Hello,

We fit and look after artificial arms for people who have lost a hand below the elbow. We own the arms and pay for every repair, so we need one that our technicians can open, adjust and put back into use. Please design a left below-elbow prosthesis, controlled by the signals of the wearer's own forearm muscles. We need 400 a year.

The hand should look natural in size 7 3/4, about 78 mm across the knuckles. It must pinch with 90 N and carry 4 kg. It should open to at least 90 mm, for a large jar, and shut from there in 1.2 seconds. A light grip must be possible too. A grip must hold when the power fails, yet a helper must be able to pull the fingers apart by hand. Fingers that meet a door frame should give way.

The wearer sets the turn of the hand with the other hand, and it must stay there under the 4 kg. The hand joins the wrist by an M12 x 1.5 thread, as on our other equipment.

The whole arm should weigh less than 1.2 kg. One charge should last for 500 firm grips, and the wearer must be able to change the battery with one hand. It will meet sweat, dust and daily washing of the skin-side surfaces, but not immersion.

Every stump is different. We send a scan of the stump and of the sound arm. For the reference wearer the stump ends 95 mm short of the wrist joint.

You are a small workshop for fine mechanics and electronics. You cannot form hot sheet over a plaster cast, and tooling that serves only one wearer is out of the question.

Kind regards,
Head of technical service

## Design

## What a 90 N pinch asks of the hand

The thumb has to move as well as the fingers, or a jar would be pushed out of the palm. Near shut the pinch passes 80 mm from the finger pivot and 64 mm from the thumb pivot, and the thumb turns 1.23 times as fast as the fingers. Counted at the fingers, that is a combined lever of some 158 mm, so 90 N needs 90 x 0.158 = 14.2 N m. Carrying 4 kg, or 39 N, between two faces needs a friction of only 39 / (2 x 90) = 0.22, which soft skin gives. Even one 5 mm finger with all 39 N sideways sees only 39 x 80 / 33 = 95 MPa at its pivot hole.

At the wrist, 4 kg sits 143 mm ahead of the joint and bends it with 5.6 N m. The pinch lies up to 46 mm off the forearm's axis, so it also twists the wrist with up to 1.8 N m (1.2 N m at 30 mm).

## One motor, one ratio

Force and speed are never wanted together. A small motor with a two-speed gearbox would use that, but the box is delicate and nobody sells one that fits. A motor with half the torque on one ratio would need about 1,190:1, and at 5,700 rpm the 53 degrees of closing would take 1.8 s. I choose a 22 x 32 mm coreless motor across the palm and a ratio of 596:1. The fingers turn at 57 degrees a second and shut in 0.92 s.

At 2.7 A the motor gives 2.7 x 11.5 = 31 mN m. Through 596:1 at 77% that is 14.2 N m. The controller limits the current: it stops first at a light touch, about 13 N when the hand closes slowly, and raises the limit while the muscle signal lasts. This does in electronics what a second gear would do.

A worm would hold the grip by itself. At 45% efficiency, though, it would need 4.6 A, and the winding passes only 7.2 V / 2.1 ohm = 3.4 A. It could not be forced open either. Four spur stages it is: 13:65, 12:66, 12:65 and 11:44. The last pair carries 14.2 N m / 17.6 mm = 810 N, so it has module 0.8 and 10 mm of width. All gears but the first wheel are case-hardened.

## Holding without current, letting go by force

A roller lock sits on the second shaft, where the pinch has shrunk by 21.7 to at most 0.65 N m. Springs wedge the rollers between a cam and a ring, so the fingers cannot turn the shaft. The motor frees them through pins on the second wheel.

The ring is held in a corrugated tolerance ring that slips at 1 N m. That lets a helper force the hand open with 1 x 21.7 / 0.158 = 137 N near shut, plus gear friction. No drive torque passes the slipping face, but the held grip does, with up to 0.65 of that 1 N m.

## Fingers, thumb and the two that follow

Index and middle finger are 5 mm plates of 7075 aluminium, tied by a block, a 4 mm dowel and an M3 screw to the toothed sector. A bronze link crosses to the thumb, which stands between the two fingers and bears on both. Driving all four fingers would add load paths and weight for little pinch. Ring and little finger are therefore 3 mm spring wires in a hub that slips at 1 N m. A dowel in a groove sets them back in line at a full stroke.

The chassis and side plate are milled from 7075, with the shaft seats of each piece bored in one set-up. Shafts and pivot pins run in PTFE-lined flanged bushes. Fingers, thumb and link are laser-cut and then reamed in jigs.

## A wrist that stays where it is put

Detents would give fixed angles only, so I use friction. A wave spring presses two phenolic washers on a steel flange with 380 N. At a friction of 0.27 and a mean radius of 12.6 mm that is 2 x 380 x 0.27 x 12.6 = 2.6 N m, against 1.8. A notched ring nut sets it, through a window under the rolled-back cuff, with the hand still on. A stop screw limits the turn to 336 degrees, so the lead is not wrung. The hand's M12 x 1.5 stud is bored 7 mm for that lead. Its 9.7 mm neck feels the 5.6 N m as 5,600 / 65 = 86 MPa, and tightening adds some 70; 7075-T6 yields at about 500.

## Socket and shell from a scan

A single wall would be lighter, but it leaves no place for leads and no way in for repair. So there is a 3 mm socket inside a 2.5 mm shell, joined by four M4 screws. Both are nylon, printed from powder: the shape differs for every wearer, needs no tooling, and can carry bosses, pads and windows. Hollows must be open for the powder to run out. The socket has to be sealed so that it can be washed.

At worst 4 kg pulls on a screw with 39 N x 321 mm / 40 mm / 2 = 156 N. On 4 x 2.5 mm of nylon that is 16 MPa, or 20 MPa if the arm's whole 980 g hung there too; printed PA12 bears some 45 MPa.

Two electrodes float on rubber mounts in the socket's wall, over the muscles that open and close the hand. A tube leads out through the shell for the sleeve that draws the stump in.

## Power beside the end of the stump

The 95 mm ahead of the stump is the only large free room, and the wrist takes its front. The pack, 71 x 32 x 18 mm, lies flush in the shell beside the socket's narrowing end. It hooks in at the front and latches at the rear. About 6 N frees it, and a foam pad lifts its heel about 4 mm to show a nail groove.

Two cells give 7.2 V and 900 mAh, or 3,240 A s. A firm grip and release takes at most about 3 A s, which makes some 1,000 grips.

## Leads, skins and bought parts

The battery and both electrodes plug into a block on the socket's end. One four-core lead runs from there through the stud to the controller, coiled so that it takes the wrist's turn. The leads are long enough for the socket to lie 200 mm out, with everything plugged in the open. A slide switch on the back of the hand cuts the power to controller and motor.

Motor, cells, bushes, rollers, the wrist's wave spring, tolerance rings, switch and screws are bought. The glove and the inner hand are moulded in silicone, since one mould serves every arm of this size.

## Building and opening it

The hand is built first: bushes, motor, lock, first shaft, the sector with the middle finger, pinion shaft, side plate, then thumb, index finger, hub, base, electronics and inner hand. The wrist body and battery frame are bonded into the shell, and the hand is screwed in on a picked shim. The socket, already wired, slides in from the rear. Screws, tube, glove and battery follow. The wrist's washers, spring and insert come out at the front, with the body left in place.

## Check against the brief

- **400 a year:** met in method; no tooling is tied to one wearer.
- **Opening and adjusting:** largely met. Socket and shell part at four screws once the tube is out, and the wrist's friction is set from outside; the battery pack and the electrodes are bonded shut and are replaced whole.
- **90 N:** not yet met near shut, and to be tested. The calculation gives 90 N near shut and more in a wider grip, with no margin for what stretching the skins takes. Before any arm goes to a wearer, the first gear pair's ratio must rise by that share, once it is measured, and gears and lock have to be recalculated for it. The model still has that pair at 13:65. More current cannot be counted on, since the winding passes 3.4 A at best, and less when it is warm or the battery low.
- **Light grip:** 13 N by calculation at a quarter of the speed, but 38 N at full speed; to be tested, and the firmware is still to be written.
- **4 kg:** met by calculation at fingers, wrist and socket screws.
- **90 mm opening:** met, over 100 mm between the tips.
- **1.2 s:** met, 0.92 s by calculation; the higher ratio for the 90 N may add up to 0.28 s.
- **Holding without power:** met by calculation; the lock's ring carries 0.65 N m and slips at 1 N m.
- **Forcing open:** about 137 N near shut, rising to some 230 N wide open, plus gear friction. To be tested; hard work at the wide end. If helpers can't do it, the lock's ring has to slip earlier, though above the 0.65 N m of a held grip.
- **Fingers that give way:** partly met. Ring and little finger do, at 13 to 15 N. Index and middle finger yield only through the lock's slip ring, at some 270 N. None turns back past the open stop. Index and middle finger carry the pinch, so a slip of their own would have to hold 90 N and find room in the knuckle: is it enough for you that only the other two yield lightly?
- **Wrist:** met by calculation, 2.6 against 1.8 N m; the friction is to be tested, and wear is taken up at the nut.
- **M12 x 1.5, size 7 3/4 and the 95 mm ahead of the stump:** met; the hand is 78 mm across the knuckles, and the stump ends 95 mm behind the wrist's joint.
- **1.2 kg:** estimated at 980 g; to be weighed.
- **500 grips:** met by calculation.
- **Battery with one hand:** to be tried with wearers.
- **Sweat, dust, washing:** to be tested. The amplifiers are potted, and a drain lets sweat out; the socket's sealing and the lacquer on the connection and control boards are not in the model yet. The gaps round the floating electrodes stay open, so the arm is not waterproof; if washing wets the plugs, a thin rubber skin must close these gaps.

There are other trade-offs. The motor's heat guard watches the battery's current, averaged over 33 s. With one limit for both ways, the lock could stay shut on whatever it holds, even a person's hand. The guard must therefore block closing at 0.20 A, after about three full pinches without a rest or 2 s of stall, and opening only at 0.26 A, which the winding's rating sets. Between the two lie 0.06 x 33 = 2.0 A s for a release. The way open takes 0.2 A s, and the rest gives 2.7 A for 0.6 s to free the lock. A stall in opening is still cut off, and the winding gets no hotter than with 0.26 A for both ways. The price is a pause two pinches sooner. The model still has one limit, 0.26 A, for both ways, so this danger stays open until the guard is changed. Taking the hand off for repair means drawing the socket first, to unplug the lead. The electrodes pass the shell's ears with only 0.2 mm to spare when the socket slides in. Printed nylon varies by more, so ears or cases must give more room before release.

design.py (build123d, millimetres) builds the pieces and their assembly, and ends with product, the parts list, where each made piece names the folder of its shop programs. Its other words: bodies: what moves as one, the first standing still; joins: how the copies of a body hold; joints: a tree, each at 0 in the pose drawn; holds_by: the pair that keeps a setting, or hand, or load; flexible: thin and springy; stops: copies that meet at the end of a range; loops: pins that close a linkage; couples: gears, screws, belts and cables; followers: pushed along until they touch; cables: drawn only; order: each copy with the way it comes from, and how far; show: about six seconds of the product at work; stands: false if it is held, hung or bolted down; mounted: what a wall, door or bench holds; pushed: stays until it is moved on; limbs: a latch, tab or flap that bends as part of its piece; carries: the load of its use; yearly: how many are made in a year; spec: the ratings, loads, sizes and flows of such a product; drives: what moves each axis; tools: tool points with their payload; tolerances: datums, sizes and fits that matter, by piece. Part 1 of 4:

FILE: design.py
"""Below-elbow myoelectric prosthesis, left: socket, shell, friction wrist and a one-motor pinch hand in its glove."""

import functools
import math
from bisect import bisect

from build123d import *


# Forearm pieces are drawn about the narrowest place of the wrist: X to the fingertips, Z to the front of the elbow, and angles
# round X count from Z to the inner side. Hand pieces have Z out of the back of the hand and Y to the little finger.
AXIS_HEIGHT = 47
HAND_ROLL = -57

# ---------------------------------------------------------------- outer shell
SHELL_ROWS = [  # x, half width, half height, height of the centre
    (-284, 39, 56, 9), (-270, 40.8, 55, 8), (-255, 43.2, 53, 6), (-235, 45.6, 51, 4), (-215, 46.3, 48.3, 1.5), (-190, 45.8, 45.8, 0),
    (-160, 43.4, 43.4, 0), (-130, 39.8, 39.8, 0), (-100, 36.2, 36.2, 0), (-70, 32.1, 32.1, 0), (-46, 28.8, 28.8, 0),
    (-32, 27.6, 27.6, 0), (-16, 26.4, 26.4, 0), (0, 25.4, 25.4, 0)]
SHELL_WALL = 2.5
SHELL_TRIM = [(-200, 52), (-201.5, 44), (-204.5, 37.5), (-210, 33), (-219, 30.5), (-235, 30.5), (-254, 30.5), (-267, 29.5), (-276, 25.5),
              (-279.5, 19), (-278, 11), (-272, 2), (-258, -10), (-241, -22), (-229, -36), (-225, -52)]  # x, z of the edge round the ears
GLUE = 0.1  # bond line
DRAIN_X, DRAIN_D = -50, 3  # airs the hollow and lets sweat out, underneath and just clear of the cuff

# ---------------------------------------------------------------- inner socket
SOCKET_WALL = 3
SOCKET_TIP = (-106, 11, -3)  # end of the stump
SOCKET_ROWS = [(-108, 11, -3, 8, 8), (-115, 11, -3, 17, 17), (-132, 8, -2, 23, 24), (-156, 3, -1, 29, 32), (-178, 0, 0, 33, 39.5),
               (-190, 0, 0, 34, 41.3)]  # x, y, z, half width, half height in the middle of the wall
# The wall's net round the elbow, four rings from the front by the inner side; the last is the brim.
ELBOW = [
    [(-195, 0, 43), (-196, -16, 40), (-197, -28, 30), (-202, -34, 17), (-209, -35, 2), (-214, -35, -15.5),
     (-218.5, -29, -31.5), (-222, -17, -41), (-222.5, -0.5, -44), (-221, 15.5, -41), (-218, 27.5, -31), (-214, 34, -15),
     (-209, 34.5, 2), (-202, 33.5, 17), (-197, 28, 30), (-196, 16, 40)],
    [(-199, 0, 43.5), (-200, -16, 40.5), (-202, -27.5, 31), (-213, -33, 22.5), (-229.5, -34, 14), (-245.5, -35.5, -2.5),
     (-256.5, -33.5, -23.5), (-262, -20.5, -37.5), (-262, -2.5, -39.5), (-260.5, 15, -36), (-256, 29, -23), (-246, 32.5, -3.5),
     (-230, 32.5, 12.5), (-213, 32, 21.5), (-202, 27.5, 30.5), (-200, 16, 40.5)],
    [(-203, 0, 44), (-204, -16, 41), (-207, -28, 32.5), (-222, -31.5, 28.5), (-244.5, -30.5, 33), (-264.5, -32.5, 26),
     (-278, -31, 2), (-282.5, -19.5, -8), (-284.5, -3, -9), (-285.5, 13, -7.5), (-282.5, 26, -0.5), (-266, 29, 21),
     (-245, 29, 29), (-222, 30.5, 26.5), (-207, 27.5, 32), (-204, 16, 41)],
    [(-210.5, 2.5, 47), (-210.5, -15.5, 46), (-212.5, -29, 39.5), (-228.5, -34.5, 36), (-255, -33.5, 53), (-280.5, -34, 46.5),
     (-299, -32.5, 17.5), (-298.5, -18.5, 22.5), (-295.5, 4, 33), (-290, 24.5, 42), (-279, 39, 51), (-259.5, 42, 51),
     (-237.5, 40.5, 46), (-220.5, 35.5, 40.5), (-212, 28, 41), (-210, 17, 43.5)],
]
BRIM = [(-4.5, 2.4), (1, 3.9), (4.2, 0), (1, -3.9), (-4.5, -3)]  # the rolled edge: along and across the wall

SCREW_X, SCREW_ANGLE = -190.5, 28
SCREW_ANGLES = [a + side * SCREW_ANGLE for a in (0, 180) for side in (1, -1)]
SCREW_SEAT_R, SCREW_PAD_R, NUT_SEAT_R = 45.5, 42.9, 40.3  # rim of the head, where shell meets socket, under the nut's flange
SOCKET_SCREW_HEAD, SOCKET_SCREW_DOME = (8.96, 2.48), 1  # M4, raised countersunk
NUT_HOLE, NUT_D, NUT_L, NUT_FLANGE_D, NUT_FLANGE_T = 6, 6.1, 2.5, 8.5, 0.8  # the shank is knurled and pressed in warm
NUT_DISH, NUT_PAD = (9, 6.5), (4.8, 12, 7)  # the flange lies wholly under the skin's side, in a dish with a pad behind it: radii and depth

TUBE_D, TUBE_BORE, TUBE_L = 21, 18, 32  # the length, from the mouth's middle
TUBE_X, TUBE_ANGLE = -85, -13
TUBE_AIM = (-118, 12, -3)  # inside the socket's dome
TUBE_BOSS_D, TUBE_SEAT = 24.5, 6

# ---------------------------------------------------------------- electrodes
ELECTRODE_X = -197
# Angle and radius of the face, then its roll, tilt and skew, which lay it in the socket's wall: extensors open the hand, flexors close it
ELECTRODE_SITES = [(-116.5, 31.7, (10, 1.5, 11)), (103.5, 30.9, (-6, 2.5, 0))]
ELECTRODE_L, ELECTRODE_W, ELECTRODE_R = 27, 18, 3.5
ELECTRODE_H, ELECTRODE_CROWN = 7, (1.2, 5)  # the back is low and falls away to its long sides, so that it passes between the shell's ears
ELECTRODE_HUMP, ELECTRODE_FLOOR, ELECTRODE_WALL, ELECTRODE_LID = 1, 2.2, 1, 2  # floor, wall and lid
CONTACT_PITCH, CONTACT_W, CONTACT_T = 9.5, 4, 2.5
END_CONTACT_L, MID_CONTACT_L = 7.5, 12
ARM_W, ARM_T, ARM_L, ARM_Z, MOUNT_STRETCH = 3.6, 1.8, 3.5, 3.2, 0.5  # suspension arms, and how far they widen their mounts
MOUNT_L, MOUNT_W, MOUNT_H, MOUNT_GAP = 10.5, 5.5, 3, 0.5
MOUNT_BOND, MOUNT_BACK, MOUNT_GIVE = 3, 1, 1.2  # only the far end is bonded and backed; the free rubber gives about 1 mm under 5 N
DIAL_X, DIAL_HOLE = -6, 5
DIAL_WELL, TRIMMER_ROOM = (4, 3), (6.5, 1)  # the lid's hole over the sealed trimmer, and its recess for it
POTTING_H = 1.7  # covers the chips, which are 1.45 high, and ends 0.85 under the trimmer's top and rotor
ELECTRODE_LEAD_X, ELECTRODE_LEAD_PITCH, ELECTRODE_LEAD = 10, 1.3, (3.2, 0.9)  # where the flat lead is soldered on, and its notch in the lid
ELECTRODE_BOARD = (24.4, 15.4, 0.8)

# ---------------------------------------------------------------- battery
BATTERY_X, BATTERY_ANGLE, BATTERY_SLOPE, BATTERY_SKEW = -95, 55.5, 7.4, 3
BATTERY_L, BATTERY_W, BATTERY_H, BATTERY_PROUD = 71, 32, 18, 0.4
BATTERY_FLOOR = BATTERY_PROUD - BATTERY_H
BATTERY_WALL, BATTERY_HEEL, BATTERY_LID, BATTERY_PLAY = 1.5, 4.3, 1.2, 0.3  # the heel is the wall at the latch
FRAME_L, FRAME_W, FRAME_PROUD, FRAME_SUNK, FRAME_WALL = 87, 39.5, 0.6, 0.9, 1.4
FRAME_EDGE_Z, FRAME_LEAN = -6, 15  # where the flange is FRAME_W wide, and its sides' slope
WELL_L, WELL_W, WELL_FLOOR = BATTERY_L + 2 * BATTERY_PLAY, BATTERY_W + 2 * BATTERY_PLAY, BATTERY_FLOOR - 0.1
LATCH_W, LATCH_HEAD, LATCH_SLIT = 24, 3.5, 0.6
LATCH_TRAVEL, LATCH_PAN = 2, 1  # a floored groove behind the head, wide enough for sintered sizes
TONGUE_W, TONGUE_L, TONGUE_Z, LATCH_BARB = 10, 2.5, -3.2, 1
NAIL_GROOVE, NAIL_Z = (1, 1.4), -2.2  # across the heel, where it rises out of the well
TOE, TOE_Z = (1.8, 12, 2), -4.2  # hooks under the frame's front wall and holds the pack on its contacts
PACK_PIVOT, PACK_SWING, HEEL_TAPER = (BATTERY_L / 2, 0, -0.4), 17, 2.1  # the pack swings in about its front edge
EJECTOR, EJECTOR_X, EJECTOR_LIFT = (10, 16, 8), -25, 3.5  # foam that lifts the unlatched pack
LAMP_X, LAMP_D, LAMP_L = 29, 3, 9
POLE_PITCH, POLE_WAY, SPRING_CONTACT_L = 4.5, 3.2, 6.5
POLES = [(1.5 - k) * POLE_PITCH for k in range(4)]  # the pack's pads: plus, the cells' middle and the thermistor for the charger, minus
CELL, CELL_X = (55, 26, 5.4), -3.5
BATTERY_BOARD = (9.4, 27, 1)
CELL_PADS = [(-2.2, y) for y in (11.2, 8.2, -8.2, -11.2)]

BLOCK_AT, BLOCK_BOARD = (-99, 6, -12), (30, 20, 1.6)  # the connection block stands on the socket's dome and comes out with it
BLOCK_SCREWS, BLOCK_HOLE, BLOCK_POST = [(-12, -6.5), (12, -6.5)], 2.7, (6, 30)
BLOCK_PLUGS = {"battery": (-10, 5.5), "hand": (2.5, 3), "open": (4, -6.8), "close": (-4, -6.8)}
STRAP_AT, STRAP_HOLE, STRAP = (11.5, 2.4), 3.5, (2.5, 1)  # the cable tie that takes the pull of the hand's lead
LEAD_D, SIGNAL_D = 1.1, 0.8  # the cores for power and for signals

# ---------------------------------------------------------------- friction wrist, under the glove; z counts from the hand's base
WRIST_X = -12
STUD_D, STUD_PITCH, STUD_L, STUD_BORE = 12, 1.5, 13, 7  # M12 x 1.5 hand stud; the lead's two plugs, 6 x 2 and 3 x 2.8, pass its bore in turn
LEAD_SEAL_L, LEAD_SEAL_R = 6, 1.6  # silicone in the stud's end, and where the cores lie in it: it keeps sweat out of the hand and the twist off its plugs
STUD_RELIEF_D, STUD_RELIEF, STUD_MOUTH = 9.7, 2.5, 0.8  # the lead bends over the chamfered mouth
SHIM_D, SHIM_T = 18, 1  # DIN 988, picked from 0.3 to 1.8 so that the hand seats midway between the stops: 0.1 turns it 24 degrees
WRIST_D, WRIST_FACE, WRIST_SHOULDER, WRIST_RIM_D, WRIST_L = 50, -1.3, -6.3, 44, 26  # 50 mm wrist unit
WRIST_GROOVES, WRIST_GROOVE_W, WRIST_GROOVE_D = (-17.5, -22), 2, 41  # keys for the adhesive
WRIST_BUSH = (23, 20, 10)  # runs dry, so that no grease comes near the friction faces
# The ring nut loads the wave spring, and that presses two washers on the insert's flange: 380 N, which holds 2.7 N m at a friction of 0.27
# against 1.2 N m from the rated load; 0.25 of wear takes 8% off that. With the cuff rolled back and the lock screw eased, a flat key in the
# body's window turns the nut on, notch by notch (3% each), while the hand stays on
RING_NUT_D, RING_NUT_PITCH, RING_NUT_T, RING_NUT_RELIEF = 38, 1, 4.5, 1.6
NUT_NOTCHES, NUT_NOTCH, KEY_WINDOW = 12, (3, 2, 14.5), 16  # the notches' width, depth and inner radius; the window's width
FRICTION_WASHER, INSERT_FLANGE, INSERT_RELIEF_D = (32, 20.4, 1.5), 3, 13
WAVE_SPRING = (33, 24, 4.2)  # outside, bore and fitted height, of 7.2 free
FLANGE_Z = WRIST_FACE - RING_NUT_T - FRICTION_WASHER[2]
SPRING_Z = FLANGE_Z - INSERT_FLANGE - FRICTION_WASHER[2]
RECESS_D, RECESS_Z = RING_NUT_D - RING_NUT_PITCH, SPRING_Z - WAVE_SPRING[2]
GRUB_D, GRUB_L, GRUB_Z = 3, 6, -3.8  # nylon-tipped screw that locks the ring nut
STOP_D, STOP_L, STOP_DOG, STOP_R, LUG_R = 4, 8, (2.5, 2.2), 16.3, 18.2  # a dog point meets a lug of the flange before the lead is wrung
STOP_Z, WRIST_RANGE, LUG_FILLET = FLANGE_Z - INSERT_FLANGE / 2, 168, 1.6

# ---------------------------------------------------------------- glove and inner hand
GLOVE_WALL, INNER_WALL, SKIN_GAP = 1.2, 2, 0.1
CUFF_GRIP = 0.5  # the cuff's edge is that much thicker inward, to hug the shell and keep dirt out
CUFF = [(-46.5, 30.2), (-33, 29.1), (-16, 27.8), (1, 26.8), (11, 26.6)]  # x, radius
WRIST_BUMP = 2.6  # the wrist bone, on the back of the fourth ring
# The hand's net, six rings from the thumb side over the back; the last runs round the roots of the fingers.
PALM = [
    [(23.5, -29, 0), (23.5, -27.5, 9), (24, -23, 16.5), (24, -16.5, 22.5), (24, -8.5, 26.5), (24, 0, 27.5), (24, 8.5, 26.5),
     (24, 16.5, 22.5), (24, 23, 16.5), (24, 27.5, 9), (23.5, 29.5, 0), (23.5, 28, -9), (23.5, 25.5, -19), (23.5, 18.5, -23.5),
     (23.5, 9.5, -26), (24, 0.5, -26.5), (24, -8, -26.5), (23.5, -16, -24), (23.5, -23, -18.5), (24, -27.5, -10.5)],
    [(39.5, -32.5, -0.5), (39.5, -30.5, 10.5), (40, -25.5, 18), (40.5, -18, 23.5), (40.5, -9, 26.5), (40.5, 0, 27), (40.5, 9.5, 26),
     (40.5, 18.5, 23), (40, 26, 18), (40, 31.5, 10), (40, 33.5, 0.5), (39.5, 32.5, -9.5), (39.5, 29.5, -20), (39.5, 22.5, -27),
     (40, 12.5, -29.5), (40, 3.5, -30), (43.5, -5.5, -34.5), (40.5, -15.5, -32.5), (41, -24, -27), (44, -30.5, -16.5)],
    [(55, -36.5, 3), (55, -34, 14.5), (56, -28, 22), (56.5, -19.5, 25.5), (56.5, -9, 27), (56, 1, 27), (56, 11, 26.5),
     (56, 21, 24.5), (56, 29.5, 20), (56, 35.5, 12.5), (56, 38, 2.5), (56, 36, -8), (56, 32, -19.5), (56.5, 24.5, -28),
     (57, 15, -32), (56.5, 6.5, -33.5), (58.5, 0, -38), (56, 0, 0), (56, 0, 0), (58.5, -35.5, -13)],
    [(68.5, -39, 7), (69, -36.5, 19.5), (69.5, -30, 27), (70, -20, 29.5), (69.5, -9, 29.5), (69.5, 2, 29), (69, 12, 28.5),
     (69.5, 22.5, 27), (69.5, 32, 23), (69.5, 38, 15.5), (70, 40, 6), (70.5, 37.5, -4.5), (72, 32, -16), (73.5, 24.5, -25),
     (74.5, 15, -30), (74, 7, -31.5), (72.5, 0.5, -33.5), (0, 0, 0), (0, 0, 0), (70, -37.5, -9.5)],
    [(81.5, -39.5, 10.5), (82, -37, 23.5), (82.5, -29.5, 30.5), (82.5, -19.5, 31), (82, -8.5, 31), (82, 2, 29.5), (81.5, 12.5, 29),
     (82, 22.5, 26.5), (81.5, 32, 23.5), (81.5, 38.5, 17), (82, 40, 8.5), (82.5, 37, -1), (84, 31, -8.5), (87, 22.5, -15),
     (88, 13.5, -19), (87, 5, -19), (85.5, -4.5, -21.5), (88, -16, -15.5), (86.5, -27, -13), (82, -36, -7)],
    [(95, -39, 13), (95.5, -36, 24), (96, -28, 29), (98, -18, 26), (96, -8, 28), (97.5, 2.5, 24), (95.5, 12, 25.5),
     (97, 22, 20.5), (94, 31, 21), (93.5, 37.5, 16.5), (93.5, 40, 9), (93.5, 37, 1.5), (95, 30.5, -3), (98, 21.5, -1.5),
     (98, 12.5, -5.5), (99.5, 2.5, -2), (97.5, -7, -6), (99, -17.5, -0.5), (97, -28, -3), (95.5, -36, 1.5)],
]
FINGER_WEBS = [(102, -17.5, 13.5), (102, 2.5, 12), (100.5, 22, 10)]
THUMB_ROOT = [(62.5, -30.5, -35), (69, -34, -30.5), (75.5, -34.5, -27), (81.5, -31.5, -25), (84.5, -24, -26), (85.5, -15, -27.5),
              (83.5, -7.5, -31.5), (76.5, -3, -38.5), (68, -3, -43.5), (61, -8, -45), (59, -15.5, -44), (59.5, -23.5, -41)]
FINGER_PITCH = 19.5
# x, y, z, half width, half height along each digit; the middle finger repeats the index
INDEX = [(109, -27, 12, 9, 11), (124, -27, 9, 9, 10), (134, -27, -1, 8.8, 9), (141, -27, -9.5, 8.6, 9.5), (146, -27, -20, 8.6, 8.4), (151.5, -27, -25.5, 7.3, 6.5)]
RING = [(108, 12, 10.5, 9, 10), (122, 12, 8, 8.8, 9.5), (132, 12, 1, 8.6, 8.5), (139.5, 12, -5.5, 8.4, 7.5), (145, 12, -14, 7.8, 7), (148.5, 12, -18, 5.6, 5)]
LITTLE = [(105, 31, 7.5, 8.3, 9), (116, 31, 5, 8.2, 8.5), (125, 31, 0.5, 8, 8), (132, 31, -5, 7.8, 8), (138, 31, -10, 7.3, 7), (141.5, 31, -13, 5.2, 5)]
THUMB = [(85, -19, -45, 13.5, 10.5), (97.5, -18.5, -55.5, 12, 11), (108.5, -17.5, -58.5, 12.5, 10.5), (116, -17.2, -64.5, 13, 9.4), (120.5, -17.2, -70.5, 11.2, 6.6)]
MIDDLE = [(x, y + FINGER_PITCH, *rest) for x, y, *rest in INDEX]
NAILS, NAIL_H, THUMB_NAIL_ROLL = [(11, 10), (11, 10), (10, 9), (9, 8), (13, 14)], 0.4, 145  # length and width, from the index to the thumb
CREASE, CREASE_ROWS = (0.9, 0.3), (1, 3)  # width and depth of the folds under each finger's joints
SKIN_TURN = 40  # both skins are drawn turned about Y, square to the folds at the knuckles and the ball of the thumb

# ---------------------------------------------------------------- grip drive, inside the hand
# Module, pinion, wheel. At full pinch the flanks bear 550, 1050, 1300 and 1650 MPa; all but the first wheel are case-hardened. All are greased
STAGES = FIRST, SECOND, THIRD, LAST = (0.4, 13, 65), (0.4, 12, 66), (0.5, 12, 65), (0.8, 11, 44)
SHIFT, BACKLASH = 0.35, 0.05  # pinions are shifted out, wheels in
MOTOR_RPM, MOTOR_CONSTANT, DRIVE_EFFICIENCY = 5700, 0.0115, 0.77  # stretching the skins on 7.2 V; N m for each A
# The speed follows the signal's strength. In closing, the controller brakes the motor as its current passes TOUCH_AMPS: the tips then press with
# 13 N at a quarter of the speed, and 38 N at full speed. While the signal lasts it raises the limit to PEAK_AMPS, 90 N, in 1.5 s; when it ends,
# the tips stop within 2 mm and the lock keeps the force. Each reversal has PEAK_AMPS until the motor runs free: 0.75 N m at the second wheel,
# where the lock needs 0.58 to let go of a full pinch. Only then does the cut-off at the open stop, OPEN_AMPS, count
TOUCH_AMPS, OPEN_AMPS, RATED_AMPS, PEAK_AMPS = 0.4, 1, 0.87, 2.7
FINGER_PIVOT, THUMB_PIVOT = (73, 13), (58.5, -22)  # x, z
TRAIN_ANGLES = 176, 168, 180, 246  # the way from each stage's wheel to its pinion
FINGER_CRANK, THUMB_CRANK = (17, -42), (16, 125)  # radius and angle of the link's pins
GRIP_SHUT, GRIP_OPEN = -16, 38  # the tips meet at -14.6, and their skins are squeezed to half at the stop; open, they are 100 apart

BASE_D, BASE_T, BASE_SEAT, BASE_COLLAR_D = 47, 7, 6, 50
BASE_GROOVE, BASE_GROOVE_D = (1, 4), 44  # takes the inner hand's lip
BASE_POCKET, BASE_POCKET_Z, BASE_FLOOR = (19, 24, 4.5), 6, 2.5  # way for the wires: width, height, corner
FOOT_X, FOOT_SCREWS = WRIST_X + BASE_SEAT, [(side * 12.5, z) for z in (6.5, -12.5) for side in (1, -1)]

CHASSIS_HALF, CHEEK, DECK_Z, RIB_Z, BELLY_Z, KEEL_Z = 16, 5, 9.6, 12, -15.5, -22.5
CHEEK_Y = CHEEK - CHASSIS_HALF
DECK_X, BELLY_X, FRONT_X, CORNER_R = (4, 26.5), (22, 36), 49, 3
PLATE_T, PLATE_POCKET, PLATE_BOSS, PLATE_BOSS_R, PLATE_WALL, GEAR_ROOM = 4.5, 3.5, 3, 5.5, 1.2, 0.5
BUSH_SUNK = 0.5  # the second shaft's outer bush lies so much deeper, since the first wheel's teeth pass over its flange
MOTOR_D, MOTOR_L, MOTOR_ROOM, MOTOR_Y, MOTOR_SHAFT = 22, 32, 22.2, 13.5, (2, 5.2)
PILOT, MOTOR_SCREW_R, TERMINAL_X, TERMINAL_L = (7, 1), 6, 4, 2.5
NOSE_R, THUMB_BOSS_Y, PLATE_NOSE_R, PLATE_EDGE = 7, -6, 12, 1
HOLLOW, HOLLOW_D, HOLLOW_Y = (41, -6.5), 29, -8  # lightens the chassis behind the lock
FOOT_POCKET, FOOT_POCKET_AT, FOOT_POCKET_R = (22, 15, 7), (-1.5, -2), 3.5  # and in its foot: height, width, depth; y, z; corner
FOOT_EDGE = 1.5  # chamfer where the lead climbs over the foot
HORN_R, HORN_REACH, HORN_SEAT = 3, 9.5, 0.7  # two horns end the stroke; their hollow seats spread 1.4 kN
PLATE_SCREWS, PLATE_DOWELS = [(40.5, 9), (0, 1.5)], [(49, 9), (-1, -7.5)]
DOWEL_D, DOWEL_L, DOWEL_SEAT, DOWEL_PILOT = 3, 10, 6, (2.7, 6.6)  # pressed down to where the reamer ends in the pilot hole; the side plate lifts off
PIVOT_D, BUSH_D, BUSH_L, BUSH_FLANGE_D, BUSH_FLANGE = 6, 8, 4, 12, 1  # 35 MPa under the last pinion, of 140 allowed
JOURNAL_D, SMALL_BUSH_D, SMALL_FLANGE_D, SMALL_FLANGE = 3, 4.5, 7, 0.75
BUSH_MOUTH, SMALL_MOUTH = BUSH_FLANGE, SMALL_FLANGE  # a rolled bush's seat is chamfered by one wall, which clears the bend under its flange
RUN, SLIP, PRESS, END_PLAY = 0.03, 0.02, 0.02, 0.1  # fits between ground pins and reamed holes, and play along them
CAM_PRESS, THIRD_PRESS = 0.018, 0.03  # the whole drive passes these two seats, which are ground to H5 and h5
GUARD_T, GUARD_WEB, GUARD_EDGE, GUARD_Y, GUARD_ARC = 1.5, 3.5, 1, 4.5, (232, 335)  # keeps the palm off the third wheel
GUARD_SCREW_R, GUARD_SCREW_ANGLES, GUARD_SCREW_HEAD = 8.5, (255, 312), (4.48, 1.24)  # ISO 10642 M2
MOTOR_SCREW_HEAD = GUARD_SCREW_HEAD  # lies flush under the side plate

BONE_T, SECTOR_T, LINK_T, LINK_R, LINK_PIN_D = 5, 10, 2, 4, 4
MIDDLE_Y = CHEEK_Y + BUSH_FLANGE + END_PLAY + BONE_T  # each plate's face toward the little finger
INDEX_Y, SECTOR_Y = MIDDLE_Y - FINGER_PITCH, MIDDLE_Y + SECTOR_T
THUMB_Y = -CHASSIS_HALF - BUSH_FLANGE - END_PLAY
LINK_Y = INDEX_Y + END_PLAY + LINK_T
KNUCKLE_DOWEL_L, PIN_HEAD = 30, (2, 0.8)  # the thumb's pins are pressed up to heads so much wider and so high
KNUCKLE_T, KNUCKLE_R, TIE_R, DOWEL_ANGLE, TIE_ANGLE = FINGER_PITCH - BONE_T, 4, 12.5, -12, 26
FINGER_BONE = [(0, 0, 7), (36, -0.5, 5), (50, -4.5, 4.5), (62, -15.5, 3.4), (73.5, -33, 2.2)]  # x, z, half depth from the pivot
THUMB_BONE = [(0, 0, 7), (17.5, -14.5, 5), (37, -30.5, 4.6), (47, -35, 3.6), (57, -42.5, 2.6)]
FINGER_PAD, THUMB_PAD = (4.2, 9, 8.5, 3.8), (4.5, 8, 15, 4.3)  # radius, length behind the nose, width, edges' radius; they fill the skin's tips
THUMB_PAD_Y = (INDEX_Y + MIDDLE_Y) / 2 - THUMB_Y  # the thumb's pad stands midway between the fingers, and bears on both
SECTOR_FROM, SECTOR_TO = 23.5, 33.5  # the gaps at which its teeth begin and end
# Ring and little finger follow through a hub on a tolerance ring, which slips at 1 N m (13 N at the ring finger's tip); their wires yield at 3.7.
# A dowel of the hub meets the ends of a groove in the side plate, so a full stroke sets slipped fingers back in line
HUB_Y, HUB_R, HUB_FLOOR, HUB_VENT, HUB_PILOT, HUB_RING = (21, 30), 5.5, 1.5, 3, 6.8, (7, 7)  # the ring's outside and width; it seats where the reamer ends
HUB_BEAM, HUB_BEAM_Y, HUB_CORNER = ((8.5, 22.5), (-4.5, 3)), 9.5, 2  # along and across the wires; it reaches past the plate's nose to the ring finger
HUB_DOWEL, HUB_DOWEL_L, HUB_DOWEL_SEAT, HUB_GROOVE = (9, 200), 8, 5.5, (3.4, 2.5)  # radius and angle from the wires; the groove's width and depth
WIRE_D, WIRE_ANGLE, WIRE_BEND_R, WIRE_SEAT, WIRE_CHAMFER = 3, -6, 35, 12, 0.5
WIRE_FLAT, WIRE_SCREW_L = (0.3, 4), 3  # depth and length of the flat on which a set screw clocks each wire
RING_WIRE, LITTLE_WIRE = (12.5, 0, 31.5, 50, 8), (26.5, 4, 22.5, 38, 12)  # y, splay, straight, bend, straight
WIRE_CAP, PIVOT_COLLAR_D = (10, 1.2), 8  # the cap's depth and wall
THUMB_CLIP, LINK_CLIP = (5, 11, 0.7), (3.2, 7, 0.6)  # DIN 6799: groove, outside, thickness

# From and to across the hand; each wheel is pressed or slid up to a shoulder
MOTOR_PINION_Y, FIRST_WHEEL_Y = (14.7, 18.7), (16.25, 18.65)
FIRST_PINION_Y, SECOND_WHEEL_Y = (1.6, 5.4), (2, 5)
SECOND_PINION_Y, THIRD_WHEEL_Y = (5.1, 12.1), (5.6, 11.6)
PINION_Y = (-5.4, THIRD_WHEEL_Y[0])
SHANK_D, FIRST_SEAT_D, SECOND_SEAT_D, CAM_SEAT_D, THIRD_SEAT_D = 4, 3.5, 5, 4.5, 7
FIRST_COLLAR, SMALL_LEAD_IN = (5.4, 1.5), 0.15  # the first wheel seats square on this collar; its ground bore holds 1 N m at the loosest, against 0.16
FIRST_WINDOWS, THIRD_WINDOWS, SECTOR_WINDOW = (5, 7.5), (6.5, 9.7), (6, 9.5)  # holes that lighten the wheels: diameter, and radius of their circle

# Back-drive lock on the second shaft. Springs wedge three pairs of rollers between the cam's ramps and the ring, so the fingers cannot turn
# the shaft. The second wheel runs free on it: its pins push the leading rollers out of their wedges and against the cam's teeth
LOCK_D, LOCK_BORE, LOCK_Y, ROLLER, WEDGE_ANGLE = 21, 17, (-3.1, 1.9), (3, 5), 7
CAM_TOOTH, CAM_NOTCH_R, RAMP_END, CAM_FILLET, ROLLER_TRAVEL = 8.1, 4.7, 0.9, 1.05, 0.3
LOCK_PIN_R, LOCK_PIN_L = 6.8, 8
LOCK_SPRING_R, LOCK_SPRING_D, LOCK_SPRING_WIRE, LOCK_SPRING_HOLE = 6.3, 2, 0.2, 2.2
# The ring sits in a tolerance ring, where it slips at 1 N m (the full pinch asks 0.55): some 150 N force the hand open. No drive passes there
LOCK_SEAT_D, LOCK_WALL, TOLERANCE_RING_W = 22, 1.5, 4
LOCK_FLOOR_Y, WHEEL_FLOOR_Y = (y - END_PLAY - SMALL_FLANGE for y in (LOCK_Y[0], FIRST_PINION_Y[0]))

BOARD, BOARD_X = (38, 26, 1), 20
BOARD_SCREWS = [(10, 10), (10, -10)]
SIGNAL_PLUG_Y, POWER_PLUG_Y, MOTOR_PLUG_Y, SWITCH_X = 9.6, 2.1, -7.6, -1
SWITCH, SWITCH_LEVER, SWITCH_TRAVEL, SWITCH_PIN_PITCH, SWITCH_HOLE = (12.7, 6.9, 6.4), (4, 3, 3.5), 4, 4.7, 1.6
COVER_H, COVER_WALL, COVER_SEAT = 4.6, 1, 2
TRAY_T, TRAY_PLAY, SWITCH_TAIL = 0.8, 0.5, 0.8  # a nylon tray insulates the board and backs the switch, whose pins are clipped so far under the board
TRAY_Z, TRAY_END = RIB_Z - TRAY_T, BOARD_X + BOARD[0] / 2 + TRAY_PLAY

SUNK_HEAD, CLEAR_M3, CLEAR_M2, LEAD_IN = (6.72, 1.86), 3.4, 2.2, 0.3  # ISO 10642 M3
PITCH = {2: 0.4, 2.5: 0.45, 3: 0.5, 4: 0.7}  # metric coarse
TAPPED = {"foot": (3, 7), "plate": (3, 6.5), "board": (2, 6)}  # thread and its depth
UP, DOWN = (Align.CENTER, Align.CENTER, Align.MIN), (Align.CENTER, Align.CENTER, Align.MAX)


# ================================================================ drawing aids
def polar(r, angle, about=(0, 0)):
    return about[0] + r * math.cos(math.radians(angle)), about[1] + r * math.sin(math.radians(angle))


def heading(a, b):
    return math.degrees(math.atan2(b[1] - a[1], b[0] - a[0]))


def around(items):
    return zip(items, [*items[1:], items[0]])


def belt(*rounds):
    """The face inside a belt laid anticlockwise round circles (x, y, radius)."""
    out = [heading(a, b) - math.degrees(math.acos((a[2] - b[2]) / math.dist(a[:2], b[:2]))) for a, b in around(rounds)]
    edges = []
    for (a, b), (here, then) in zip(around(rounds), around(out)):
        edges.append(Edge.make_line(polar(a[2], here, a), polar(b[2], here, b)))
        edges.append(Edge.make_three_point_arc(*(polar(b[2], here + (then - here) % 360 * k / 2, b) for k in range(3))))
    return Face(Wire(edges))


def corners(face):
    """The vertices at which an outline has a kink."""
    edges = face.outer_wire().edges()
    def ways(v):
        return [e.tangent_at(t) for e in edges for t in (0, 1) if (e.position_at(t) - Vector(v)).length < 1e-4]
    return [v for v in face.outer_wire().vertices() if abs(Vector.dot(*ways(v))) < 0.9995]


def turned(profile):
    """The body that a half section (radius, z) gives about Z."""
    return Solid.revolve(Face(Wire.make_polygon([(r, 0, z) for r, z in profile])), 360, Axis.Z)


def tapped(d, depth):
    """A blind tapped hole down from z = 0; the drill runs three pitches further."""
    core, end = (d - PITCH[d]) / 2, depth + 3 * PITCH[d]
    return turned([(0, 0), (d / 2, 0), (d / 2, -depth), (core, -depth), (core, -end), (0, -end - 0.36 * core)])


def lead_in(d, size=LEAD_IN):
    """The chamfer at the mouth of a bore that runs down from z = 0."""
    return turned([(0, 0), (d / 2 + size, 0), (d / 2, -size), (0, -size)])


def countersunk(depth, head=SUNK_HEAD, clear=CLEAR_M3):
    """The way of a countersunk screw, M3 to ISO 10642 unless told, down from z = 0."""
    r = head[0] / 2
    return turned([(0, 0), (r, 0), (clear / 2, clear / 2 - r), (clear / 2, -depth), (0, -depth)])


# ================================================================ sculpted surfaces: a net of four-sided meshes, smoothed
def weights(points, quads):
    """Each mesh's inner control point at each corner, each net point's place on the surface, and the net's open edge."""
    owner = {(q[i], q[(i + 1) % 4]): q for q in quads for i in range(4)}
    rim = {a: b for a, b in owner if (b, a) not in owner}
    fan = {}
    for a, b in owner:
        fan.setdefault(a, []).append(b)
    inner = {}
    for (a, b), q in owner.items():
        i, n = q.index(a), 4 if a in rim else len(fan[a])
        inner[q, a] = (points[a] * n + (points[b] + points[q[i - 1]]) * 2 + points[q[i - 2]]) / (n + 5)
    place = {a: sum((inner[owner[a, b], a] for b in ends), Vector()) / len(ends) for a, ends in fan.items()}
    for a, b in rim.items():
        place[b] = (points[a] + points[b] * 4 + points[rim[b]]) / 6
    return owner, inner, place, rim


def surface(points, quads):
    """The net's bicubic patches, and the wire round its open edge."""
    owner, inner, place, rim = weights(points, quads)
    def side(a, b):
        if (a, b) in owner and (b, a) in owner:
            return (inner[owner[a, b], a] + inner[owner[b, a], a]) / 2
        return (points[a] * 2 + points[b]) / 3
    faces = []
    for q in quads:
        a, b, c, d = q
        faces.append(Face.make_bezier_surface([[place[a], side(a, d), side(d, a), place[d]], [side(a, b), inner[q, a], inner[q, d], side(d, c)],
                                               [side(b, a), inner[q, b], inner[q, c], side(c, d)], [place[b], side(b, c), side(c, b), place[c]]]))
    return faces, Wire([Edge.make_bezier(place[a], side(a, b), side(b, a), place[b]) for a, b in rim.items()]) if rim else None


def sunk(points, quads, depth):
    """The net whose surface lies depth under this one's; an open edge stays at its x."""
    _, _, place, rim = weights(points, quads)
    normal = dict.fromkeys(place, Vector())
    for q in quads:
        for i, a in enumerate(q):
            normal[a] += (place[q[(i + 1) % 4]] - place[a]).normalized().cross((place[q[i - 1]] - place[a]).normalized())
    for a in rim:
        normal[a] = Vector(0, place[a].Y, place[a].Z)
    goal = {a: place[a] - normal[a].normalized() * depth for a in place}
    for _ in range(3):
        points = [p + goal[a] - place[a] if a in goal else p for a, p in enumerate(points)]
        place = weights(points, quads)[2]
    return points


def swell(count):
    """How much wider than its surface a round of count net points is."""
    return 3 / (2 + math.cos(2 * math.pi / count))


class Net:
    def __init__(self):
        self.points, self.quads = [], []

    def ring(self, points):
        self.points += [Vector(p) for p in points]
        return list(range(len(self.points) - len(points), len(self.points)))

    def join(self, a, b, leave=()):
        self.quads += [(a[k], b[k], b[(k + 1) % len(a)], a[(k + 1) % len(a)]) for k in range(len(a)) if k not in leave]
        return b

    def close(self, ring, tip):
        middle, = self.ring([tip])
        self.quads += [(ring[k], middle, ring[(k + 2) % len(ring)], ring[k + 1]) for k in range(0, len(ring), 2)]

    def digit(self, root, rows, behind, start=0):
        """Grows a finger from the ring root through its rows."""
        path, n = [behind, *((r[0], r[2]) for r in rows), (rows[-1][0], rows[-1][2])], len(root)
        for (x, y, z, w, h), before, after in zip(rows, path, path[2:]):
            at = Pos(x, y, z) * Rot(0, -heading(before, after), 0)
            rounds = [polar(swell(n), start + 360 * k / n) for k in range(n)]
            root = self.join(root, self.ring([(at * Pos(0, -w * c, h * s)).position for c, s in rounds]))
        self.close(root, (at * Pos(0.6 * h, 0, 0)).position)


def wrist_ring(x, r):
    return [Vector(x, -c, s) for c, s in (polar(r * swell(20), 18 * k) for k in range(20))]


@functools.cache
def hand_net():
    net = Net()
    rings = [net.ring(r) for r in (*(wrist_ring(x, r) for x, r in CUFF), *PALM)]
    for k, share in ((4, 0.6), (5, 1), (6, 1), (7, 0.6)):
        net.points[rings[3][k]] += Vector(0, 0, share * WRIST_BUMP)
    for i, (a, b) in enumerate(zip(rings, rings[1:])):
        net.join(a, b, leave=(16, 17, 18) if i in (6, 7, 8) else ())  # the thumb grows from this window
    last = rings[-1]
    webs = [last[0], *net.ring(FINGER_WEBS), last[10]]
    for k, rows in enumerate((INDEX, MIDDLE, RING, LITTLE)):
        root = [webs[k], *last[2 * k + 1:2 * k + 4], webs[k + 1], *last[17 - 2 * k:20 - 2 * k]]
        net.digit(root, rows, (PALM[-1][0][0], rows[0][2]))
    window = [*(r[19] for r in rings[6:10]), rings[9][18], rings[9][17], *(r[16] for r in rings[9:5:-1]), rings[6][17], rings[6][18]]
    ball = sum(map(Vector, THUMB_ROOT), Vector()) / len(THUMB_ROOT)
    net.digit(net.join(window, net.ring(THUMB_ROOT)), THUMB, (ball.X, ball.Z), start=-45)
    return net


def hand_skin(depth, start=None, grip=0):
    """Patches and open edge of the surface depth under the glove's; with start it begins at that x, on the base plate."""
    net = hand_net()
    points, quads = sunk(net.points, net.quads, depth), net.quads
    if grip:
        points[:20] = wrist_ring(CUFF[0][0], CUFF[0][1] - depth - grip)
    if start is not None:
        points[60:80], quads = wrist_ring(start, CUFF[3][1] - depth), quads[60:]
    return surface([p.rotate(Axis.Y, SKIN_TURN) for p in points], quads)


def wrist_circle(x, d):
    return Rot(0, SKIN_TURN, 0) * Wire.make_circle(d / 2, Plane.YZ.offset(x))


def skin_body(depth, grip=0):
    faces, edge = hand_skin(depth, grip=grip)
    return Solid(Shell([*faces, Face(edge)]))


def on_digit(rows, k):
    """A place in the middle of a digit's row k, its X toward the tip."""
    before, after = rows[k - 1], rows[min(k + 1, len(rows) - 1)]
    return Rot(0, SKIN_TURN, 0) * Pos(*rows[k][:3]) * Rot(0, -heading(before[:3:2], after[:3:2]), 0)


@functools.cache
def glove_form():
    """All that the glove's outside encloses, with its nails and the folds under its fingers."""
    fingers = INDEX, MIDDLE, RING, LITTLE
    tips = [*(on_digit(rows, len(rows) - 1) for rows in fingers), on_digit(THUMB, len(THUMB) - 1) * Rot(THUMB_NAIL_ROLL, 0, 0)]
    nails = [tip * prism(length, width, 0.45 * min(length, width), 0, 14, 1 - length / 2) for tip, (length, width) in zip(tips, NAILS)]
    creases = [on_digit(rows, k) * Pos(0, 0, -2) * Box(CREASE[0], FINGER_PITCH - 1, 10, align=DOWN) for rows in fingers for k in CREASE_ROWS]
    with BuildPart(mode=Mode.PRIVATE) as form:
        add(skin_body(0), clean=False)
        add(Compound(nails) & skin_body(-NAIL_H), clean=False)
        add(Compound(creases) - skin_body(CREASE[1]), mode=Mode.SUBTRACT, clean=False)
    return form.part


@functools.cache
def make_glove():
    cuff, (inside, mouth) = hand_skin(0)[1], hand_skin(GLOVE_WALL, grip=CUFF_GRIP)
    outside = glove_form().faces().sort_by(SortBy.AREA)[:-1]
    with BuildPart() as glove:
        add(Solid(Shell([*outside, *inside, Face(cuff, [mouth])])), clean=False)
    return glove.part


def inner_hand_faces():
    """Outside, rim, and the inside with the lip that sits in the base plate's groove."""
    back, front = WRIST_X + BASE_GROOVE[0] + SKIN_GAP, WRIST_X + BASE_GROOVE[1] - SKIN_GAP
    outside, rim = hand_skin(GLOVE_WALL + SKIN_GAP, back)
    inside, mouth = hand_skin(GLOVE_WALL + SKIN_GAP + INNER_WALL, front)
    lip = [wrist_circle(x, BASE_GROOVE_D) for x in (back, front)]
    bore = Face.extrude(lip[0].edge(), lip[1].edge().arc_center - lip[0].edge().arc_center)
    return outside, rim, [*inside, Face(mouth, [lip[1]]), bore], lip[0]


@functools.cache
def make_inner_hand():
    outside, rim, inside, lip = inner_hand_faces()
    with BuildPart() as hand:
        add(Solid(Shell([*outside, *inside, Face(rim, [lip])])), clean=False)
    return hand.part


# ================================================================ forearm
def shell_row(x):
    """Half width, half height and centre height of the shell at x, on a smooth curve through its rows."""
    k = min(max(bisect([r[0] for r in SHELL_ROWS], x) - 1, 0), len(SHELL_ROWS) - 2)
    before, a, b, after = (SHELL_ROWS[min(max(i, 0), len(SHELL_ROWS) - 1)] for i in range(k - 1, k + 3))
    step = b[0] - a[0]
    t = (x - a[0]) / step
    def slope(p, q, r, i):
        rates = [(v[i] - u[i]) / (v[0] - u[0]) for u, v in ((p, q), (q, r)) if u != v]
        return 2 * rates[0] * rates[-1] / (rates[0] + rates[-1]) if rates[0] * rates[-1] > 0 else 0
    return [(1 + 2 * t) * (1 - t) ** 2 * a[i] + t * t * (3 - 2 * t) * b[i]
            + step * t * (1 - t) * ((1 - t) * slope(before, a, b, i) - t * slope(a, b, after, i)) for i in (1, 2, 3)]


@functools.cache
def forearm(grown=0.0):
    """The forearm's outer body, grown by so much."""
    first, last, sections = SHELL_ROWS[0][0], SHELL_ROWS[-1][0], []
    for x in (first + (last - first) * k / 24 for k in range(25)):
        w, h, z = shell_row(x)
        sections.append(Wire([Edge.make_ellipse(h + grown + 1e-3, w + grown, Plane((x, 0, z), x_dir=(0, 0, -1), z_dir=(1, 0, 0)))]))
    return Solid.make_loft(sections)


def radial(x, angle, r):
    """A place r from the forearm's axis, its Z pointing outward."""
    return Rot(angle, 0, 0) * Pos(x, 0, r)


BATTERY = radial(BATTERY_X, BATTERY_ANGLE, shell_row(BATTERY_X)[0]) * Rot(0, BATTERY_SLOPE, 0) * Rot(0, 0, BATTERY_SKEW)
BLOCK = Pos(BLOCK_AT) * Location(Plane.YZ)
ELECTRODES = [radial(ELECTRODE_X, angle, r) * Rot(*lie) for angle, r, lie in ELECTRODE_SITES]
TUBE_MOUTH = radial(TUBE_X, TUBE_ANGLE, shell_row(TUBE_X)[0]) * Rot(0, BATTERY_SLOPE, 0)
TUBE_WAY = TUBE_MOUTH.position - TUBE_AIM
TUBE = Location(Plane(TUBE_MOUTH.position, x_dir=TUBE_WAY.cross(Vector(1, 0, 0)), z_dir=TUBE_WAY))
TUBE_REACH = TUBE_WAY.length
MOUNT_X = ELECTRODE_L / 2 + MOUNT_GAP


def battery_face(grown):
    """The forearm's body as the battery's pieces see it."""
    return BATTERY.inverse() * forearm(grown)


def prism(length, width, corner, z0, z1, x=0):
    """An upright block with rounded corners."""
    outline = Face(Wire.make_rect(length, width, Plane(origin=(x, 0, z0))))
    return Solid.extrude(outline.fillet_2d(corner, outline.vertices()), (0, 0, z1 - z0))

def flange_room(grown=0.0):
    """The outline of the battery frame's flange; its long sides lean with the forearm's curve."""
    with BuildPart(mode=Mode.PRIVATE) as room:
        with BuildSketch(Plane.YZ):
            half = [(FRAME_W / 2 + grown + (z - FRAME_EDGE_Z) * math.tan(math.radians(FRAME_LEAN)), z) for z in (-12, 5)]
            Polygon(*half, *((-y, z) for y, z in half[::-1]), align=None)
        extrude(amount=FRAME_L / 2 + grown, both=True)
        fillet(room.edges().filter_by(lambda edge: abs(edge.tangent_at(0).Z) > 0.5), 1.4 + grown)
    return room.part


def latch_pan(grown=0.0):
    """The outline of the pan in which the latch's head moves."""
    reach = LATCH_HEAD + LATCH_TRAVEL + LATCH_PAN
    return prism(reach + 2 * grown, LATCH_W + 2 * (LATCH_SLIT + LATCH_PAN + grown), 0.5, -10, 5, -(WELL_L + reach) / 2)


@functools.cache
def make_shell():
    end, rear = WRIST_X + WRIST_SHOULDER, WRIST_X - WRIST_L
    with BuildPart() as shell:
        add(forearm())
        with BuildPart(mode=Mode.SUBTRACT):  # the room inside, less what stands in it
            add(forearm(-SHELL_WALL))
            with Locations(*(radial(SCREW_X, a, SCREW_PAD_R) for a in SCREW_ANGLES)):
                Cylinder(5.5, 5, align=UP, mode=Mode.SUBTRACT)
            with Locations(*ELECTRODES):  # a pad ends each electrode's give
                add(prism(ELECTRODE_L - 2 * ELECTRODE_R, ELECTRODE_W / 2, 2, ELECTRODE_H + MOUNT_GIVE, 2 * ELECTRODE_H), mode=Mode.SUBTRACT)
            with Locations(Plane.YZ.offset(rear)):
                Cylinder(WRIST_D, 2 * WRIST_L, align=UP, mode=Mode.SUBTRACT)
        split(bisect_by=Plane.YZ.offset(end), keep=Keep.BOTTOM)
        bore = WRIST_RIM_D / 2 + GLUE
        add(Rot(0, 90, 0) * turned([(0, rear - 1), (bore, rear - 1), (bore, end - 0.5), (bore + 0.5, end), (0, end)]), mode=Mode.SUBTRACT)
        with BuildSketch(Plane.XZ):  # the edge round the ears
            with BuildLine():
                Spline(*SHELL_TRIM)
                Polyline(SHELL_TRIM[-1], (-300, -52), (-300, 70), (SHELL_TRIM[0][0], 70), SHELL_TRIM[0])
            make_face()
        extrude(amount=60, both=True, mode=Mode.SUBTRACT)
        with Locations(*(radial(SCREW_X, a, SCREW_SEAT_R) for a in SCREW_ANGLES)):
            r = SOCKET_SCREW_HEAD[0] / 2
            add(turned([(0, 3), (r, 3), (r, 0), (2.2, 2.2 - r), (2.2, -4), (0, -4)]), mode=Mode.SUBTRACT)
        with Locations(*(at * Pos(DIAL_X, 0, ELECTRODE_H) for at in ELECTRODES)):
            Cylinder(DIAL_HOLE / 2, 10, align=UP, mode=Mode.SUBTRACT)
        with Locations(radial(DRAIN_X, 180, shell_row(DRAIN_X)[1])):
            Cylinder(DRAIN_D / 2, 4 * SHELL_WALL, mode=Mode.SUBTRACT)
        with Locations(radial(end, HAND_ROLL, WRIST_RIM_D / 2 - 1)):  # a notch over the wrist's stop screw
            add(prism(2 * (WRIST_SHOULDER - STOP_Z) + STOP_D + 1, STOP_D + 1, 2, 0, 8), mode=Mode.SUBTRACT)
        with Locations(TUBE):
            Cylinder(TUBE_D / 2 + GLUE, 50, mode=Mode.SUBTRACT)
        # the battery's window, with a rebate for the frame and room behind the latch
        add(BATTERY * flange_room(GLUE) - forearm(-FRAME_SUNK - GLUE), mode=Mode.SUBTRACT)
        add(BATTERY * prism(WELL_L + 2 * (FRAME_WALL + GLUE), WELL_W + 2 * (FRAME_WALL + GLUE), 1.5, -14, 5), mode=Mode.SUBTRACT)
        add(BATTERY * latch_pan(GLUE), mode=Mode.SUBTRACT)
    return shell.part


@functools.cache
def make_socket():
    rounds = [polar(swell(16), 22.5 * k) for k in range(16)]
    tip, half = Vector(SOCKET_TIP), SOCKET_WALL / 2
    rings = [[Vector(x, y - w * s, z + h * c) for c, s in rounds] for x, y, z, w, h in SOCKET_ROWS] + [list(map(Vector, r)) for r in ELBOW]
    along = [[(b - a).normalized() for a, b in zip(before, after)] for before, after in zip([[tip] * 16, *rings], [*rings[1:], rings[-1]])]
    out = [[t.cross(ring[(k + 1) % 16] - ring[k - 1]).normalized() for k, t in enumerate(ways)] for ring, ways in zip(rings, along)]
    def layer(i, ahead, outward):
        return [p + t * ahead + n * outward for p, t, n in zip(rings[i], along[i], out[i])]
    wall, dome = Net(), Net()
    walls = range(len(rings) - 1)
    loops = [wall.ring(r) for r in (*(layer(i, 0, half) for i in walls), *(layer(-1, *b) for b in BRIM), *(layer(i, 0, -half) for i in walls[::-1]))]
    functools.reduce(wall.join, loops)
    wall.close(loops[0][:1] + loops[0][:0:-1], tip + (half, 0, 0))
    wall.close(loops[-1], tip - (half, 0, 0))
    dome.close(functools.reduce(dome.join, [dome.ring(r) for r in rings[::-1]]), tip)
    middle, (post, reach) = Shell(surface(dome.points, dome.quads)[0]), BLOCK_POST
    posts = [BLOCK * Pos(*at) * turned([(0, 0), (post / 2, 0), (post / 2, -reach), (0, -reach)]) for at in BLOCK_SCREWS]
    boss = TUBE * turned([(0, -TUBE_REACH), (TUBE_BOSS_D / 2, -TUBE_REACH), (TUBE_BOSS_D / 2, TUBE_SEAT - TUBE_L), (0, TUBE_SEAT - TUBE_L)])
    pads = [radial(SCREW_X, a, SCREW_PAD_R) * turned([(0, 0), (NUT_PAD[0], 0), (NUT_PAD[1], -NUT_PAD[2]), (0, -NUT_PAD[2])]) for a in SCREW_ANGLES]
    with BuildPart() as socket:
        add(Solid(Shell(surface(wall.points, wall.quads)[0])))
        add([piece.split(middle, Keep.BOTTOM) for piece in (boss, *posts, *pads)])  # each ends in the middle of the wall, so the skin's side stays smooth
        with Locations(BLOCK), Locations(*BLOCK_SCREWS):
            Cylinder(0.85, 5.8, align=DOWN, mode=Mode.SUBTRACT)
        seat = TUBE_D / 2 + GLUE
        add(TUBE * turned([(0, -TUBE_REACH), (TUBE_BORE / 2, -TUBE_REACH), (TUBE_BORE / 2, -TUBE_L), (seat, -TUBE_L),
                           (seat, TUBE_SEAT - TUBE_L - 0.5), (seat + 1, TUBE_SEAT - TUBE_L + 0.5), (0, TUBE_SEAT - TUBE_L + 0.5)]), mode=Mode.SUBTRACT)
        with Locations(*(radial(SCREW_X, a, NUT_SEAT_R) for a in SCREW_ANGLES)):
            r, (wide, deep) = NUT_FLANGE_D / 2 + GLUE, NUT_DISH
            add(turned([(0, 5), (NUT_HOLE / 2, 5), (NUT_HOLE / 2, 0), (r, 0), (r, -NUT_FLANGE_T), (wide, -deep), (0, -deep)]), mode=Mode.SUBTRACT)
        floor = ARM_Z + MOUNT_H / 2
        with Locations(*ELECTRODES):  # a window for each electrode, drawn out behind its mounts' free length, and a pocket for their far ends
            add(prism(2 * (MOUNT_X + MOUNT_L + MOUNT_BACK), MOUNT_W + 2 * MOUNT_BACK, 2, floor - 1.2, floor + MOUNT_BACK))
            add(prism(2 * (MOUNT_X + MOUNT_L + GLUE), MOUNT_W + 2 * GLUE, 0.3, -3, floor), mode=Mode.SUBTRACT)
            add(prism(2 * (MOUNT_X + MOUNT_L - MOUNT_BOND), MOUNT_W + 0.6, 0.3, -3, ELECTRODE_H), mode=Mode.SUBTRACT)
            add(prism(ELECTRODE_L + 0.8, ELECTRODE_W + 0.8, ELECTRODE_R + 0.4, -4, ELECTRODE_H), mode=Mode.SUBTRACT)
    return socket.part


def make_socket_nut():
    r, flange = NUT_D / 2, NUT_FLANGE_D / 2
    with BuildPart() as nut:
        add(turned([(2, -NUT_FLANGE_T), (flange - 0.4, -NUT_FLANGE_T), (flange, -0.4), (flange, 0), (r, 0), (r, NUT_L - 0.3), (r - 0.3, NUT_L), (2, NUT_L)]))
    return nut.part


TUBE_CROWN = shell_row(TUBE_X)[0]  # radius of the saddle that leaves the tube flush
TUBE_SADDLE = TUBE.inverse() * TUBE_MOUTH


def make_donning_tube():
    with BuildPart() as tube:
        with BuildSketch(Plane.XY.offset(-TUBE_L)):
            Circle(TUBE_D / 2)
            Circle(TUBE_BORE / 2, mode=Mode.SUBTRACT)
        extrude(amount=2 * TUBE_L)
        with Locations(TUBE_SADDLE * Pos(0, 0, -TUBE_CROWN)):
            Cylinder(TUBE_CROWN, 150, rotation=(0, 90, 0), mode=Mode.INTERSECT)
    return tube.part


def plain_board(size, corner, holes=(), d=2.2):
    with BuildPart() as board:
        with BuildSketch():
            RectangleRounded(*size[:2], corner)
            if holes:
                with Locations(*holes):
                    Circle(d / 2, mode=Mode.SUBTRACT)
        extrude(amount=size[2])
    return board.part


def make_connection_board():
    with BuildPart() as board:
        add(plain_board(BLOCK_BOARD, 2, BLOCK_SCREWS, BLOCK_HOLE))
        with Locations((*STRAP_AT, BLOCK_BOARD[2])):
            Hole(STRAP_HOLE / 2)
    return board.part


def make_cable_tie():  # drawn shut, through the board's hole and round its edge, over the lead
    (width, t), span, height = STRAP, BLOCK_BOARD[1] / 2 - STRAP_AT[1] - 1, BLOCK_BOARD[2] + LEAD_D
    with BuildPart() as tie:
        with BuildSketch(Plane.YZ), Locations((1 + span / 2, height / 2)):
            RectangleRounded(span + 2 * t, height + 2 * t, t)
            Rectangle(span, height, mode=Mode.SUBTRACT)
        extrude(amount=width / 2, both=True)
        with Locations((0, 1 + span / 2, height + t / 2)):
            Box(4.7, 5, 3.6, align=UP)
        with Locations((0, 1 + span / 2, height + t)):  # the head's slot
            Box(width + 0.6, 3 * t, 3.6, align=UP, mode=Mode.SUBTRACT)
    return tie.part


# ================================================================ electrodes: Z points away from the skin
CONTACTS = [(-CONTACT_PITCH, END_CONTACT_L), (0, MID_CONTACT_L), (CONTACT_PITCH, END_CONTACT_L)]
ELECTRODE_DECK, ELECTRODE_RIM = ELECTRODE_FLOOR + ELECTRODE_BOARD[2], ELECTRODE_H - ELECTRODE_LID


def make_electrode_case():
    top, wall = ELECTRODE_RIM, ELECTRODE_WALL
    with BuildPart() as case:
        add(prism(ELECTRODE_L, ELECTRODE_W, ELECTRODE_R, ELECTRODE_HUMP, top))
        fillet(case.edges().group_by(Axis.Z)[0], 0.5)
        for x, length in CONTACTS:  # a hump under each contact
            with BuildSketch(Plane((x, 0, ELECTRODE_HUMP), z_dir=(0, 0, -1), x_dir=(1, 0, 0))):
                RectangleRounded(CONTACT_W + 2.8, min(length + 5, ELECTRODE_W - 2), 2.8)
            extrude(amount=ELECTRODE_HUMP, taper=30)
        with BuildSketch(Plane.YZ), Locations((0, ARM_Z)):
            SlotOverall(ARM_W, ARM_T)
        extrude(amount=ELECTRODE_L / 2 + ARM_L, both=True)
        add(prism(ELECTRODE_L - 2 * wall, ELECTRODE_W - 2 * wall, ELECTRODE_R - wall, ELECTRODE_FLOOR, top), mode=Mode.SUBTRACT)
        with BuildSketch():
            for x, length in CONTACTS:
                with Locations((x, 0)):
                    RectangleRounded(CONTACT_W + 2 * GLUE, length + 2 * GLUE, 1.5 + GLUE)
        extrude(amount=ELECTRODE_FLOOR, mode=Mode.SUBTRACT)
    return case.part


def make_electrode_lid():
    wall, top, (fall, slope) = ELECTRODE_WALL, ELECTRODE_LID, ELECTRODE_CROWN
    with BuildPart() as lid:
        with BuildSketch(Plane.YZ):
            half = [(ELECTRODE_W / 2 + 1, 0), (ELECTRODE_W / 2 + 1, top - fall * (1 + 1 / slope)), (ELECTRODE_W / 2 - slope, top)]
            Polygon(*half, *((-y, z) for y, z in half[::-1]), align=None)
        extrude(amount=ELECTRODE_L, both=True)
        add(prism(ELECTRODE_L, ELECTRODE_W, ELECTRODE_R, -1, top + 1), mode=Mode.INTERSECT)
        with GridLocations(0, ELECTRODE_W - 3 * wall - 2 * GLUE, 1, 2):  # ribs that locate it
            Box(ELECTRODE_L - 2 * ELECTRODE_R, wall, 1, align=DOWN)
        add(prism(TRIMMER_ROOM[0], TRIMMER_ROOM[0], 0.5, 0, TRIMMER_ROOM[1], DIAL_X), mode=Mode.SUBTRACT)
        with Locations((DIAL_X, 0, top)):
            CounterSinkHole(DIAL_WELL[1] / 2, DIAL_WELL[0] / 2, counter_sink_angle=90)
        with Locations((ELECTRODE_L / 2, 0, 0)):  # the lead's way out
            Box(ELECTRODE_L - 2 * ELECTRODE_LEAD_X + 2, *ELECTRODE_LEAD, align=UP, mode=Mode.SUBTRACT)
    return lid.part


def make_electrode_potting():  # z = 0 is the board's top; a metered shot in the open case, and the lid's ribs dip in while it is wet
    wall = ELECTRODE_WALL
    with BuildPart() as resin:
        add(prism(ELECTRODE_L - 2 * wall, ELECTRODE_W - 2 * wall, ELECTRODE_R - wall, 0, POTTING_H))
        with Locations((0, 0, ELECTRODE_RIM - ELECTRODE_DECK)), GridLocations(0, ELECTRODE_W - 3 * wall, 1, 2):
            Box(ELECTRODE_L - 2 * ELECTRODE_R, wall + 4 * GLUE, 1, align=DOWN, mode=Mode.SUBTRACT)
    return resin.part


def contact(length):
    with BuildPart() as plate:
        with BuildSketch():
            RectangleRounded(CONTACT_W, length, 1.5)
        extrude(amount=CONTACT_T)
    return plate.part


def make_end_contact():
    return contact(END_CONTACT_L)


def make_middle_contact():
    return contact(MID_CONTACT_L)


def make_electrode_board():
    return plain_board(ELECTRODE_BOARD, 2.5)
